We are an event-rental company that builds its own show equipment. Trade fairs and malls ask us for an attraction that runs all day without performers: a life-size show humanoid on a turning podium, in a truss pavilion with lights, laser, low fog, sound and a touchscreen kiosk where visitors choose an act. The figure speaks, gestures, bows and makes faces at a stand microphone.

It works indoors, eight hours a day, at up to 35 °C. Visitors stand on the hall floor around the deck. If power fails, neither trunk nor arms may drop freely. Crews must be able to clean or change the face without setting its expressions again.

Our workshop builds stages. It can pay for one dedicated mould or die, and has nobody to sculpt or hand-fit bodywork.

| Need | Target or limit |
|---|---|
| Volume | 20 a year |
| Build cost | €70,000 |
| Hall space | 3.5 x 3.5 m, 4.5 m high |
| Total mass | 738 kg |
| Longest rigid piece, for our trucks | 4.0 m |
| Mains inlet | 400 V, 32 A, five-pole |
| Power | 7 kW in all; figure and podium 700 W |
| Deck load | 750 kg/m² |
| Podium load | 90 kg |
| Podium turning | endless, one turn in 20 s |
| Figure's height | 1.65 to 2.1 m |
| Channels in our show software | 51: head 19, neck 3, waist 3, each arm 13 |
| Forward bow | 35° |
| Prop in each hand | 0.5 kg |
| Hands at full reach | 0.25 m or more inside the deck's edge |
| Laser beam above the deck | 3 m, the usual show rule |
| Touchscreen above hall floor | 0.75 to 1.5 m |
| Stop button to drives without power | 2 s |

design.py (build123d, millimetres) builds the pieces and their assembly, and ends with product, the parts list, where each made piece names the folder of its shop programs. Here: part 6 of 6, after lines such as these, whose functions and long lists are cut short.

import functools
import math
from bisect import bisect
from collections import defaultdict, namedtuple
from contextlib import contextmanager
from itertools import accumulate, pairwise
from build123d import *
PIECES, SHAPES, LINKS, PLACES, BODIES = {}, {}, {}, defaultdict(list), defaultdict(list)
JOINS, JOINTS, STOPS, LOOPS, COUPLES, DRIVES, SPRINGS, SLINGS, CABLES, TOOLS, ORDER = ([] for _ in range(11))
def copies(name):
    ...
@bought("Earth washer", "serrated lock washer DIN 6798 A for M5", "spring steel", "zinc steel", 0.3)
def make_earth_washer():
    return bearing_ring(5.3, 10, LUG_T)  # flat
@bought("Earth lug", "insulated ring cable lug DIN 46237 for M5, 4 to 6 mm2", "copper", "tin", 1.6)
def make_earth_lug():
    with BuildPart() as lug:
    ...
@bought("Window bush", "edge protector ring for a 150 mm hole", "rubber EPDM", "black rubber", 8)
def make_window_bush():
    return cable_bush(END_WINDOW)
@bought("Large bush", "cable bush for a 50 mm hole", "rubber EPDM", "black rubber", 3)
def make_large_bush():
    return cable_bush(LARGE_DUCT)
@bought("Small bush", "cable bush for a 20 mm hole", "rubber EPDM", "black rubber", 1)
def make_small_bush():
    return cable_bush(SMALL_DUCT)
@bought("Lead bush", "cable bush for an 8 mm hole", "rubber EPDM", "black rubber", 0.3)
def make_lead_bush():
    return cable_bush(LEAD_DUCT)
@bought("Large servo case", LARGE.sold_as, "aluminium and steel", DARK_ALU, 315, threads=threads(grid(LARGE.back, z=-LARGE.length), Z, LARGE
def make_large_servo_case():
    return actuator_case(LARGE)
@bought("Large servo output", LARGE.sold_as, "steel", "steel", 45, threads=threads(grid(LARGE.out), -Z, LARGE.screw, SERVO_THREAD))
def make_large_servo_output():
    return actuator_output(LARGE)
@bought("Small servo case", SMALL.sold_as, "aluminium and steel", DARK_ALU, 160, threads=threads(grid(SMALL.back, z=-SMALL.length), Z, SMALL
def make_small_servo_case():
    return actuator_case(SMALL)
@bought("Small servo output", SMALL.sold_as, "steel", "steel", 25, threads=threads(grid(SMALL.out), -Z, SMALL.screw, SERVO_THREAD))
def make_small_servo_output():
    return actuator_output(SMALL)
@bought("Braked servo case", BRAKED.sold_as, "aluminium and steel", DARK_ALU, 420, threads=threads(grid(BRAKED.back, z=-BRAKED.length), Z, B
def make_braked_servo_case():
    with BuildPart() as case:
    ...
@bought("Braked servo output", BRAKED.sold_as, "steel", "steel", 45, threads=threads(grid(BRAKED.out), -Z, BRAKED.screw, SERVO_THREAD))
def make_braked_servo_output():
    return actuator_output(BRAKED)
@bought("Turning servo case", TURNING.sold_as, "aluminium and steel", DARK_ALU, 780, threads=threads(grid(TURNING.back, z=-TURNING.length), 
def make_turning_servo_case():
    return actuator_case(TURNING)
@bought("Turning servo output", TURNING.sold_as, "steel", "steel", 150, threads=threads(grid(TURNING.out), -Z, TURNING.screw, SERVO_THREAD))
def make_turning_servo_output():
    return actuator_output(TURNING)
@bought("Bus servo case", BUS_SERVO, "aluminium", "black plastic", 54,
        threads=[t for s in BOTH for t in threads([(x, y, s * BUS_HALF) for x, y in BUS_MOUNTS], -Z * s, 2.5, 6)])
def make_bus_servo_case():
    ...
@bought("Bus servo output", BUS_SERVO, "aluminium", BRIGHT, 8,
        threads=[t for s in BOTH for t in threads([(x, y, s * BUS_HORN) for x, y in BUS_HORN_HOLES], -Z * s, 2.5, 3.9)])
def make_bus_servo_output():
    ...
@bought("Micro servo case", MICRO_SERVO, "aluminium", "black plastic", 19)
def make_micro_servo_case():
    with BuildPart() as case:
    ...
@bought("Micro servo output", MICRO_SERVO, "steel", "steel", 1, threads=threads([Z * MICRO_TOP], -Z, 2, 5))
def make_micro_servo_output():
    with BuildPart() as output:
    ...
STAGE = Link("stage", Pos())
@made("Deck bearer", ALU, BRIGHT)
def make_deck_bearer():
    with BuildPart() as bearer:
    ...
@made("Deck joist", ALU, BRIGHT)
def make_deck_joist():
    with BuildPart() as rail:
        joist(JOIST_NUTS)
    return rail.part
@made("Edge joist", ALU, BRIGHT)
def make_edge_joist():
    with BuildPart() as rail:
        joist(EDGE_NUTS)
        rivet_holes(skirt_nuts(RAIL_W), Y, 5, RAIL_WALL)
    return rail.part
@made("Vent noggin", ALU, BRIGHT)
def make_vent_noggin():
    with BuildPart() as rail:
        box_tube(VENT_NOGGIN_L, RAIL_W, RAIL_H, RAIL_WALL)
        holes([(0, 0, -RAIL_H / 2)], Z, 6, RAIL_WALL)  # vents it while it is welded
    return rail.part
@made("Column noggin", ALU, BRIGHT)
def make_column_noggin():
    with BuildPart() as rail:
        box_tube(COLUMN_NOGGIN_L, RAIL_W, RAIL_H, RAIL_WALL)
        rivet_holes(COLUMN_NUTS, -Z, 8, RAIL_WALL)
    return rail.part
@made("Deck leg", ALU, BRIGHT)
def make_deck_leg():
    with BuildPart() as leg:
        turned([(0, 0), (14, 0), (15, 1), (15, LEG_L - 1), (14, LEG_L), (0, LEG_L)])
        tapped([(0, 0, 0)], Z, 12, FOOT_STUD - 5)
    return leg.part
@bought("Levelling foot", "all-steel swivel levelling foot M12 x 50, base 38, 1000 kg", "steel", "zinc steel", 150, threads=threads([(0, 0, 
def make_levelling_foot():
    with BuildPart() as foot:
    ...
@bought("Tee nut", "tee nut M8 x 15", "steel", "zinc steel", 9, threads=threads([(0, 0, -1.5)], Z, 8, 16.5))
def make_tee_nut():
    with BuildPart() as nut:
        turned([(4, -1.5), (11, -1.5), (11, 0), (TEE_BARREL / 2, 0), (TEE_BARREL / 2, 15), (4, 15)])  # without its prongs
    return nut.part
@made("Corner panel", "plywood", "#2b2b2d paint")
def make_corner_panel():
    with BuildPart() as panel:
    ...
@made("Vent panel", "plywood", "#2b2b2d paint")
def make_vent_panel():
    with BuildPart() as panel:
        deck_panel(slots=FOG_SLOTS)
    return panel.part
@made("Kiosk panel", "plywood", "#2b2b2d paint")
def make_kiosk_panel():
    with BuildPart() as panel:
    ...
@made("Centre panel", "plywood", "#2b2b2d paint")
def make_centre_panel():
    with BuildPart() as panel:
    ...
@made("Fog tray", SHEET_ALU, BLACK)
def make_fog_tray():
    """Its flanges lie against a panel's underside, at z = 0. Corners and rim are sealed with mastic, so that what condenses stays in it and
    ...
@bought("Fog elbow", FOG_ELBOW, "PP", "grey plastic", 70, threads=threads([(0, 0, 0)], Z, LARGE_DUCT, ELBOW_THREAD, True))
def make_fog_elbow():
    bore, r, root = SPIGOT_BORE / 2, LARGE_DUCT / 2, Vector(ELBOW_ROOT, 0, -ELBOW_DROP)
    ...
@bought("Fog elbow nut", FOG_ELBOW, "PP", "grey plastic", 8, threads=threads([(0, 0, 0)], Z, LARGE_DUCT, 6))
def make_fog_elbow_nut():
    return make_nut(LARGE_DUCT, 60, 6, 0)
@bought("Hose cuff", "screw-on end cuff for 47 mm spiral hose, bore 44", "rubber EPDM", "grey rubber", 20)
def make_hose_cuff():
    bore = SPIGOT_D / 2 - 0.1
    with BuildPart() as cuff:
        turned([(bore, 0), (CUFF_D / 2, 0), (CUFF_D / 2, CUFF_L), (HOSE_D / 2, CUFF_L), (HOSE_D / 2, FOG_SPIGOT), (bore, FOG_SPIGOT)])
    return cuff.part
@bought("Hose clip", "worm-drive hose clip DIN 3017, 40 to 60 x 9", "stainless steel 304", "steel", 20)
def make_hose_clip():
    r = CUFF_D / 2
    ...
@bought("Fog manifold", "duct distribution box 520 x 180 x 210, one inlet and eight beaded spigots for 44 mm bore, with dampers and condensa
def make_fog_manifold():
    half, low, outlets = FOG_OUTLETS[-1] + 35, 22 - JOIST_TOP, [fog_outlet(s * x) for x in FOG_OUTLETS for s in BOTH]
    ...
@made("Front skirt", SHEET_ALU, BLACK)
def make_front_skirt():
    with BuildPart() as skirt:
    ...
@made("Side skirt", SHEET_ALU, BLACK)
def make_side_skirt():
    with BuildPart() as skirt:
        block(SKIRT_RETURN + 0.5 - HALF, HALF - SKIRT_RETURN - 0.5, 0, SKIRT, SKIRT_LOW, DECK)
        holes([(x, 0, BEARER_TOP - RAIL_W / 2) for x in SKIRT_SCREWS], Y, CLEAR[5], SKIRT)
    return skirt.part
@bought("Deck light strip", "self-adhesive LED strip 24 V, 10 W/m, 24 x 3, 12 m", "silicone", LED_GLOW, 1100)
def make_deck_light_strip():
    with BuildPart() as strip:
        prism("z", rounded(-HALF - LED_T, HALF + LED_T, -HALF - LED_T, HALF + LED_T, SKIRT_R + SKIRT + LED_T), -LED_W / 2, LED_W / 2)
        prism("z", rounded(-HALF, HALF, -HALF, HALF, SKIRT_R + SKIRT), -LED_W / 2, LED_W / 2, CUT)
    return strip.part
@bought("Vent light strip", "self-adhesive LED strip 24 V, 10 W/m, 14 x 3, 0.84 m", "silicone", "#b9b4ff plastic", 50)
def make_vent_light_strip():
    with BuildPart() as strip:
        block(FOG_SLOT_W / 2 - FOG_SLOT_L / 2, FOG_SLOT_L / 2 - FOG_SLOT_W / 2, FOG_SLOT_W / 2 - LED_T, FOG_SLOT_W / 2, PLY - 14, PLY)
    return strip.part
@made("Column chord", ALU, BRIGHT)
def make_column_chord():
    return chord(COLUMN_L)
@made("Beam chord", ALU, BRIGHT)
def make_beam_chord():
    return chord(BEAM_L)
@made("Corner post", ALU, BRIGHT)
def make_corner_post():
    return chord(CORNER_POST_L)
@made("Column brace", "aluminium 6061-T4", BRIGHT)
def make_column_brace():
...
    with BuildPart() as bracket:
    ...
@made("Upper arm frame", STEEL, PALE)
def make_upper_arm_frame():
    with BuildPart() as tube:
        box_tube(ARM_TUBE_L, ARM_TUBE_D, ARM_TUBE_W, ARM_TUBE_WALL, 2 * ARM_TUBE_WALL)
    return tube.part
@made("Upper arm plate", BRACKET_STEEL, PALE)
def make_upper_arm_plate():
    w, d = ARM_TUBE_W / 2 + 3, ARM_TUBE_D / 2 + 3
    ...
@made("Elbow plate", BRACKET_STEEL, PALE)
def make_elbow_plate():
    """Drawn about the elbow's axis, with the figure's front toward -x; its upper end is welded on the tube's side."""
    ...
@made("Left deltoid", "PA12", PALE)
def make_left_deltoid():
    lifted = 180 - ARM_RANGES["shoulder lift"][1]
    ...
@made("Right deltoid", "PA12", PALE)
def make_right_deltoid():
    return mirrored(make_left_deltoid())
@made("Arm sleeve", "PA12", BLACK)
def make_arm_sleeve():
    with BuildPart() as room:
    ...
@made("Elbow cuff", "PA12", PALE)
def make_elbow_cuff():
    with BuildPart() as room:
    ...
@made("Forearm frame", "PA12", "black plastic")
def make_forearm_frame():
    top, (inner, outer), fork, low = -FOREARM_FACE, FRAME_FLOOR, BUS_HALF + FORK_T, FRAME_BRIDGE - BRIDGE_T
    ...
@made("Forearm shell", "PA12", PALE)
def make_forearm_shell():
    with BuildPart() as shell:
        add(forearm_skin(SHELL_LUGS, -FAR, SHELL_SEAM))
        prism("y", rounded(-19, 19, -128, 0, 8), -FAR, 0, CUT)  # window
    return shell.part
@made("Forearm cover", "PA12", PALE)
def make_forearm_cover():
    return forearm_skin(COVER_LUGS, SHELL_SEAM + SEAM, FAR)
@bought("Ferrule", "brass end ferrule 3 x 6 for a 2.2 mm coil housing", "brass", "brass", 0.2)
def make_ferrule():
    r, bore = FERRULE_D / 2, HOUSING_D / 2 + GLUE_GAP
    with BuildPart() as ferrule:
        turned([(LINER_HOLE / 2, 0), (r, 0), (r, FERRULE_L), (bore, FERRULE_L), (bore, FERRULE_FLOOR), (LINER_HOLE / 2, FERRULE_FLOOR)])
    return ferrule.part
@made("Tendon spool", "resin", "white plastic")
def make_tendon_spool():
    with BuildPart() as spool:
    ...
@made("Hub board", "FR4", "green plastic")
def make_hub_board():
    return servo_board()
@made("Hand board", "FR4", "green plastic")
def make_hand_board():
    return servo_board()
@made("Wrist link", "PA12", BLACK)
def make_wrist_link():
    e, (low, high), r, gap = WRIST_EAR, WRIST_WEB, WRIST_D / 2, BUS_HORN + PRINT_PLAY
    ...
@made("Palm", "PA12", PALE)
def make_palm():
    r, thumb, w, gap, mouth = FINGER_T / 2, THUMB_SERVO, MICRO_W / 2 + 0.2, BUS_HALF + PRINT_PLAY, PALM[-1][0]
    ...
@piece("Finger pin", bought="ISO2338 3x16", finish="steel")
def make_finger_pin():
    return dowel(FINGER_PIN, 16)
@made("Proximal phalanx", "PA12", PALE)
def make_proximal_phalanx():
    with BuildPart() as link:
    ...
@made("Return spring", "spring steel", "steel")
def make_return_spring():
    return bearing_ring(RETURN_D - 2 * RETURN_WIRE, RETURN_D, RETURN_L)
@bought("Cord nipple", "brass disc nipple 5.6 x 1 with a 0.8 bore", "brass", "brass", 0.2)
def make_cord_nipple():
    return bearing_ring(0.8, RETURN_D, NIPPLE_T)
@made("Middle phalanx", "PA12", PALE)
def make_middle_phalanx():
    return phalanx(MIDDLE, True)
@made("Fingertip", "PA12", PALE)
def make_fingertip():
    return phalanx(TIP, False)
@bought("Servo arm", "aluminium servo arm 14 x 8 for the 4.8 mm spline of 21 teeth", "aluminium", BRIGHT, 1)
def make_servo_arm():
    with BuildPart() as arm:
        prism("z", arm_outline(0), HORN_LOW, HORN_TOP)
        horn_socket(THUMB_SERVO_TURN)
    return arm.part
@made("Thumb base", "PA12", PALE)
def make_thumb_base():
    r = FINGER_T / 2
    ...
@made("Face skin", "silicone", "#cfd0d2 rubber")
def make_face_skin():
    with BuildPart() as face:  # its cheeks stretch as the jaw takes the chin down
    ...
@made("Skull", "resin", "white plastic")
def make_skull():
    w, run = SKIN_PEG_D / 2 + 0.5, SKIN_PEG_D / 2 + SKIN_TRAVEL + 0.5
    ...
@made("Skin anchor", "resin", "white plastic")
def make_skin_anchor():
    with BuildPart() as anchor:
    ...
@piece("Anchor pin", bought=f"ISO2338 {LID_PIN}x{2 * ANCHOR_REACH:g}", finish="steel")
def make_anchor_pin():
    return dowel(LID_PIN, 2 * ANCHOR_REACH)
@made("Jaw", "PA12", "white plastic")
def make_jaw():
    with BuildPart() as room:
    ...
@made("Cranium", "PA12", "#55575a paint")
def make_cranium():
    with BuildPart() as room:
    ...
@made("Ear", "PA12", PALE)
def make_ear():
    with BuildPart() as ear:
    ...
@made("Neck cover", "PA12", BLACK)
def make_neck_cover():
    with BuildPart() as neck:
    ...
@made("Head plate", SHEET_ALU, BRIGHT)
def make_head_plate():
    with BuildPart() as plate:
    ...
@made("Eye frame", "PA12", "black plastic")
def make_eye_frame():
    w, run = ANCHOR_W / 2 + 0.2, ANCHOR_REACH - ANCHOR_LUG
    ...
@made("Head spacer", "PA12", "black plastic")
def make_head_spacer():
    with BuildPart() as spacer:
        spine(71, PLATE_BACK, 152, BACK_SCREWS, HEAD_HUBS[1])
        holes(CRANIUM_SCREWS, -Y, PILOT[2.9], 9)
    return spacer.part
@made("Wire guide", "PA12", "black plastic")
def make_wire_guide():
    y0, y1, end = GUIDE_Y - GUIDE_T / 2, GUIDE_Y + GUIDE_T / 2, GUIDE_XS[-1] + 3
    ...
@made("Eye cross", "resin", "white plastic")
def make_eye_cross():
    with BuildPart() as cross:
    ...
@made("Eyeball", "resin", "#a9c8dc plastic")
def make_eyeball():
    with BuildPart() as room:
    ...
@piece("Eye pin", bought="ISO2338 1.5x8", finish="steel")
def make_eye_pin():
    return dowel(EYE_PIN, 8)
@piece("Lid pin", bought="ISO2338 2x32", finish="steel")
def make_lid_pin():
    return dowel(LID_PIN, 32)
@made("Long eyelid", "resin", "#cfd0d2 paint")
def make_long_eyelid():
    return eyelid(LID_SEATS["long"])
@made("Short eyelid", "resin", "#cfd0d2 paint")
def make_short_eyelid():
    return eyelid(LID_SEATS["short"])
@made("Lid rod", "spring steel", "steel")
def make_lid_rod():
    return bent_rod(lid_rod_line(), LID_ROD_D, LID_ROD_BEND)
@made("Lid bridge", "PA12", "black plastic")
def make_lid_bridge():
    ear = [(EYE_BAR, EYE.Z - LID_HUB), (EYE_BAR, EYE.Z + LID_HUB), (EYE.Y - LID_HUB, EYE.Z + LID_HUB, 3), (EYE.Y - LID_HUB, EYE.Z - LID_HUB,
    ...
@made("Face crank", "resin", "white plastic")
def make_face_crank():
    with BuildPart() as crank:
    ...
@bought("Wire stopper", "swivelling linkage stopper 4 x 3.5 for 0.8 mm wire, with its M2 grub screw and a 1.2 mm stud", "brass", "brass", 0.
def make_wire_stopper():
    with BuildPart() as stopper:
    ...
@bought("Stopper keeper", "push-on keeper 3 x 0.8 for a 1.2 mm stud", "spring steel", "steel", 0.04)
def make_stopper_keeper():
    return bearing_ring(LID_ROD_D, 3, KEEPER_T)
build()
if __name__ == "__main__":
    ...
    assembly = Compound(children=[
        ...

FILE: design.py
        *copies("Microphone pole"),  # Microphone pole
        *copies("Microphone"),  # Microphone
        *copies("Leg post"),  # Leg post
        *copies("Foot flange"),  # Foot flange
        *copies("Pelvis plate"),  # Pelvis plate
        *copies("Left foot"),  # Left foot
        *copies("Right foot"),  # Right foot
        *copies("Left shin front"),  # Left shin front
        *copies("Left shin back"),  # Left shin back
        *copies("Right shin front"),  # Right shin front
        *copies("Right shin back"),  # Right shin back
        *copies("Left thigh front"),  # Left thigh front
        *copies("Left thigh back"),  # Left thigh back
        *copies("Right thigh front"),  # Right thigh front
        *copies("Right thigh back"),  # Right thigh back
        *copies("Hip insert"),  # Hip insert
        *copies("Pelvis front"),  # Pelvis front
        *copies("Pelvis back"),  # Pelvis back
        *copies("Waist cheek"),  # Waist cheek
        *copies("Neck cheek"),  # Neck cheek
        *copies("Waist fork base"),  # Waist fork base
        *copies("Neck fork base"),  # Neck fork base
        *copies("Waist yoke"),  # Waist yoke
        *copies("Neck yoke"),  # Neck yoke
        *copies("Waist sector"),  # Waist sector
        *copies("Neck sector"),  # Neck sector
        *copies("Small pinion"),  # Small pinion
        *copies("Waist stub"),  # Waist stub
        *copies("Neck stub"),  # Neck stub
        *copies("Spring peg"),  # Spring peg
        *copies("Waist spring"),  # Waist spring
        *copies("Sector pin"),  # Sector pin
        *copies("Waist bearing inner"),  # Waist bearing inner
        *copies("Waist bearing outer"),  # Waist bearing outer
        *copies("Neck bearing inner"),  # Neck bearing inner
        *copies("Neck bearing outer"),  # Neck bearing outer
        *copies("Chest floor"),  # Chest floor
        *copies("Chest side"),  # Chest side
        *copies("Chest web"),  # Chest web
        *copies("Chest brace"),  # Chest brace
        *copies("Robot computer"),  # Robot computer
        *copies("Servo converter"),  # Servo converter
        *copies("Bus adapter"),  # Bus adapter
        *copies("Chest speaker"),  # Chest speaker
        *copies("Standoff"),  # Standoff
        *copies("Power board"),  # Power board
        *copies("Camera"),  # Camera
        *copies("Chest light"),  # Chest light
        *copies("Waist light"),  # Waist light
        *copies("Rib cover"),  # Rib cover
        *copies("Chest front"),  # Chest front
        *copies("Chest back"),  # Chest back
        *copies("Collar"),  # Collar
        *copies("Belly front"),  # Belly front
        *copies("Belly back"),  # Belly back
        *copies("Waist band front"),  # Waist band front
        *copies("Waist band back"),  # Waist band back
        *copies("Belly hoop front"),  # Belly hoop front
        *copies("Belly hoop back"),  # Belly hoop back
        *copies("Swing bracket"),  # Swing bracket
        *copies("Lift bracket"),  # Lift bracket
        *copies("Elbow bracket"),  # Elbow bracket
        *copies("Upper arm frame"),  # Upper arm frame
        *copies("Upper arm plate"),  # Upper arm plate
        *copies("Elbow plate"),  # Elbow plate
        *copies("Left deltoid"),  # Left deltoid
        *copies("Right deltoid"),  # Right deltoid
        *copies("Arm sleeve"),  # Arm sleeve
        *copies("Elbow cuff"),  # Elbow cuff
        *copies("Forearm frame"),  # Forearm frame
        *copies("Forearm shell"),  # Forearm shell
        *copies("Forearm cover"),  # Forearm cover
        *copies("Ferrule"),  # Ferrule
        *copies("Tendon spool"),  # Tendon spool
        *copies("Hub board"),  # Hub board
        *copies("Hand board"),  # Hand board
        *copies("Wrist link"),  # Wrist link
        *copies("Palm"),  # Palm
        *copies("Finger pin"),  # Finger pin
        *copies("Proximal phalanx"),  # Proximal phalanx
        *copies("Return spring"),  # Return spring
        *copies("Cord nipple"),  # Cord nipple
        *copies("Middle phalanx"),  # Middle phalanx
        *copies("Fingertip"),  # Fingertip
        *copies("Servo arm"),  # Servo arm
        *copies("Thumb base"),  # Thumb base
        *copies("Face skin"),  # Face skin
        *copies("Skull"),  # Skull
        *copies("Skin anchor"),  # Skin anchor
        *copies("Anchor pin"),  # Anchor pin
        *copies("Jaw"),  # Jaw
        *copies("Cranium"),  # Cranium
        *copies("Ear"),  # Ear
        *copies("Neck cover"),  # Neck cover
        *copies("Head plate"),  # Head plate
        *copies("Eye frame"),  # Eye frame
        *copies("Head spacer"),  # Head spacer
        *copies("Wire guide"),  # Wire guide
        *copies("Eye cross"),  # Eye cross
        *copies("Eyeball"),  # Eyeball
        *copies("Eye pin"),  # Eye pin
        *copies("Lid pin"),  # Lid pin
        *copies("Long eyelid"),  # Long eyelid
        *copies("Short eyelid"),  # Short eyelid
        *copies("Lid rod"),  # Lid rod
        *copies("Lid bridge"),  # Lid bridge
        *copies("Face crank"),  # Face crank
        *copies("Wire stopper"),  # Wire stopper
        *copies("Stopper keeper"),  # Stopper keeper
        *copies("Lock nut M12"),  # Lock nut M12
        *copies("Rivet nut M6"),  # Rivet nut M6
        *copies("Rivet nut M5"),  # Rivet nut M5
        *copies("Button screw M5x16"),  # Button screw M5x16
        *copies("Rivet nut M8"),  # Rivet nut M8
        *copies("Cap screw M6x20"),  # Cap screw M6x20
        *copies("Tapping screw 4.2x13"),  # Tapping screw 4.2x13
        *copies("Tapping screw 4.2x16"),  # Tapping screw 4.2x16
        *copies("Countersunk screw M6x35"),  # Countersunk screw M6x35
        *copies("Clinch nut M4"),  # Clinch nut M4
        *copies("Dowel 6x20"),  # Dowel 6x20
        *copies("Cap screw M4x6"),  # Cap screw M4x6
        *copies("Cap screw M4x8"),  # Cap screw M4x8
        *copies("Cap screw M4x10"),  # Cap screw M4x10
        *copies("Lock nut M12x1"),  # Lock nut M12x1
        *copies("Button screw M5x10"),  # Button screw M5x10
        *copies("Cap screw M8x35"),  # Cap screw M8x35
        *copies("Cap screw M4x16"),  # Cap screw M4x16
        *copies("Button screw M4x20"),  # Button screw M4x20
        *copies("Cap screw M8x20"),  # Cap screw M8x20
        *copies("Countersunk screw M8x75"),  # Countersunk screw M8x75
        *copies("Button screw M4x6"),  # Button screw M4x6
        *copies("Cap screw M6x16"),  # Cap screw M6x16
        *copies("Cap screw M6x12"),  # Cap screw M6x12
        *copies("Button screw M4x16"),  # Button screw M4x16
        *copies("Cap screw M4x20"),  # Cap screw M4x20
        *copies("Button screw M5x20"),  # Button screw M5x20
        *copies("Cap screw M3x8"),  # Cap screw M3x8
        *copies("Cap screw M3x10"),  # Cap screw M3x10
        *copies("Button screw M3x12"),  # Button screw M3x12
        *copies("Cap screw M3x12"),  # Cap screw M3x12
        *copies("Dowel 4x12"),  # Dowel 4x12
        *copies("Button screw M3x8"),  # Button screw M3x8
        *copies("Button screw M3x6"),  # Button screw M3x6
        *copies("Button screw M3x5"),  # Button screw M3x5
        *copies("Tapping screw 2.9x13"),  # Tapping screw 2.9x13
        *copies("Cap screw M4x12"),  # Cap screw M4x12
        *copies("Tapping screw 2.9x16"),  # Tapping screw 2.9x16
        *copies("Tapping screw 2.2x8"),  # Tapping screw 2.2x8
        *copies("Button screw M3x10"),  # Button screw M3x10
        *copies("Tapping screw 2.2x13"),  # Tapping screw 2.2x13
        *copies("Tapping screw 2.2x9.5"),  # Tapping screw 2.2x9.5
        *copies("Button screw M2.5x6"),  # Button screw M2.5x6
        *copies("Cap screw M2x5"),  # Cap screw M2x5
        *copies("Tapping screw 2.2x6.5"),  # Tapping screw 2.2x6.5
        *copies("Button screw M4x12"),  # Button screw M4x12
        *copies("Button screw M2.5x8"),  # Button screw M2.5x8
        *copies("Button screw M5x12"),  # Button screw M5x12
        *copies("Clinch nut M5"),  # Clinch nut M5
        *copies("Button screw M5x6"),  # Button screw M5x6
        *copies("Button screw M8x20"),  # Button screw M8x20
        *copies("Button screw M6x10"),  # Button screw M6x10
        *copies("Button screw M4x8"),  # Button screw M4x8
        *copies("Button screw M5x8"),  # Button screw M5x8
        *copies("Cap screw M8x45"),  # Cap screw M8x45
        *copies("Cap screw M10x35"),  # Cap screw M10x35
        *copies("Lock nut M10"),  # Lock nut M10
        *copies("Cap screw M10x25"),  # Cap screw M10x25
    ])

    GREET = {"podium": -24, "neck turn": 25, "neck nod": -6, "jaw": 8, "right shoulder swing": 50, "right shoulder lift": 40, "right arm twist": -45, "right elbow": 12, "right wrist flexion": -38,
             "right eye pan": 15, "left eye pan": 15, "right inner brow": 4, "left inner brow": 4, "right outer brow": 3, "left outer brow": 3,
             **{f"light {k} {axis}": angle * (-1) ** k for k in range(1, 9) for axis, angle in (("pan", 35), ("tilt", 30))}}
    WAVE = {"podium": -12, "jaw": 1, "neck tilt": 10, "right arm twist": -68, "right elbow": -25, "right forearm twist": 45, "right wrist deviation": -28, "right upper lid": 25, "left upper lid": 25}
    BOW = {"podium": 14, "waist turn": 18, "waist pitch": 12, "waist roll": -5, "neck turn": -20, "neck nod": 12, "neck tilt": -6, "jaw": 7, "right upper lid": 0, "left upper lid": 0,
           "right eye pan": -15, "left eye pan": -15, "right eye tilt": 12, "left eye tilt": 12, **{f"{side} {work}": mm for side in ("right", "left") for work, mm in (("mouth corner", 4), ("cheek", 3), ("upper lip", 1))},
           "left shoulder swing": 45, "left shoulder lift": 20, "left arm twist": -20, "left elbow": 40, "left forearm twist": -40, "left wrist deviation": 20, "left wrist flexion": 25,
           "left thumb swing": 25, "left thumb": 15, **{f"left {finger}": 50 for finger in list(FINGERS)[1:]},
           "right thumb swing": 10, "right thumb": 10, **{f"right {finger}": 30 for finger in FINGERS},
           **{f"light {k} pan": -35 * (-1) ** k for k in range(1, 9)}}

    product = {
        "name": "RoboShow humanoid stage",
        "yearly": 20,

        "pieces": {name: entry for name, entry in PIECES.items() if PLACES[name]},
        "bodies": {STAGE.name: BODIES[STAGE.name], **BODIES},
        "joins": JOINS,
        "joints": JOINTS,
        "stops": STOPS,
        "loops": LOOPS,
        "couples": COUPLES,
        "drives": DRIVES,
        "springs": SPRINGS,
        "slings": SLINGS,
        "tools": TOOLS,
        # Rails
        #   400 V, 3 x 32 A: mains inlet -> distribution box (isolator, breakers, RCD, earth bar), by a 14 mm cable.
        #   Earth, 4 mm2: box -> a screw of its own on each of deck frame, truss, podium, kiosk and kiosk door.
        #   230 V, 16 A: box -> coupler, rear chord, gland, coupler -> the eight lights in a chain (150 W each, with their own pan and tilt drivers; DMX runs in the same cables) and the laser.
        #   230 V, 20 A: box -> likewise up the other rear chord -> the four LED panels in a chain (900 W each). Their video line rises at the front, with the speakers' lines.
        #   230 V, 10 A: box -> screen, show computer, controllers, fog machine and subwoofer, whose amplifier feeds the two speakers.
        #   230 V, 6 A: box -> both supplies in the podium: (21 A + 5 A) x 24 V / 0.9 = 693 W at most.  24 V, 8 A: box -> the kiosk's fan and the light strips of deck, vents and kiosk.
        #   24 V, 25 A: power supply -> contactor, for the drives alone. Its electronic breakers trip in 0.1 s, below the supply's limit of 28 A.
        #   24 V drives, 22 A: contactor -> slip ring (25 A) -> left leg -> power board (8 mm, 2 x 4 mm2).  24 V, 7 A: contactor -> podium servo (2 x 1 mm2).
        #   24 V, 5 A: logic supply -> two breakers in the contactor's box. It shares only the return with the drives, and stays on after a stop, an overload or a short there.
        #   24 V logic, 3 A: -> slip ring -> left leg -> power board -> robot computer and its amplifier (4 mm: 2 x 0.5 mm2 and CAN).  24 V, 1.5 A: -> the podium's strip.
        #   24 V, 3 x 20 A: power board (XT60) -> waist and each arm (6 mm: PTFE cores of 2 x 2.5 mm2 and CAN; 5 mm with 2 x 1.5 mm2 after the first servo).
        #   24 V, 7.5 A: power board -> neck (4 mm: 2 x 0.75 mm2 and CAN).
        #   7.4 V, 4 x 15 A: power board (5 A fuses) -> a converter for each hand and each hub of the head -> its board (XT30; 2 x 1 mm2, the servo bus and its own return).
        #   Stall currents: a hand 9.8 A, the front hub 9.6 A, the rear hub 7.3 A. Each servo's socket has a fuse at the rating of its plug.
        # Drivers and inputs
        #   Each round servo has its own driver and absolute encoder (large 6 A, small 2.5 A at peak torque and full speed). Drivers, podium and converters together
        #   are held to 21 A: the computer gives the drivers what the small servos' reported currents leave, 17 A in a show and 8.5 A with all 35 stalled (12.5 A).
        #   Beyond that they give their torque at a lower speed; a driver that hears nothing for 20 ms falls back to 0.5 A. CAN leads from the robot computer through the power board to
        #   waist roll, pitch, turn, to neck turn, nod, tilt, to each arm's swing, lift, twist, elbow and forearm, and down the leg and the slip ring to the podium servo.
        #   It passes every hollow shaft but the elbow's. Such a lead is drawn from the shaft's mouth, not from the socket beside it
        #   Each bus and micro servo has its own driver and angle sensor, and a lead to a board: two in the head for 19, one in each forearm for 8.
        #   The bus adapter, on the computer's USB, is the master of these four buses.
        #   Camera, chest light, waist light and both chest speakers -> robot computer; its network line and the microphone's pass the slip ring to the kiosk.
        #   Home sensor -> the podium servo's input. The power supply has its own fan.
        #   Stop button, 2 NC -> safety relay in the box -> laser interlock and fog machine at once, and the contactor's coil after 1 s, in which the drivers brake to rest.
        #   Without power the brakes of waist pitch and roll close, and each other planetary servo shorts its windings: a raised arm sinks at under 1 m/s at the hand.
        #   The DMX, interlock and signal cores between the show's units lie in the sheaths that are drawn
        "cables": CABLES,
        "order": ORDER,
        # Each fork is screwed together on a mandrel through both bearing seats; its dowel holes are then reamed through cheek and base, and the three are marked as a set
        "tolerances": {"together": [[f"{g.name} cheek", f"{g.name} fork base"] for g in (WAIST, NECK)]},
        "carries": [{"on": ["Vent panel-1"], "newtons": 7350}, {"on": ["Vent panel-2"], "newtons": 7350}, {"on": ["Turntable-1"], "newtons": 880}],
        "spec": {"grams": 738000, "volts": 400, "watts": 7000},
        "show": [{"light": True, "seconds": 0.3}, {"move": GREET, "seconds": 1.6}, {"move": WAVE, "seconds": 1}, {"move": BOW, "seconds": 1.8},
                 {"move": {name: 0 for name in {**GREET, **WAVE, **BOW}}, "seconds": 1.6}],
    }
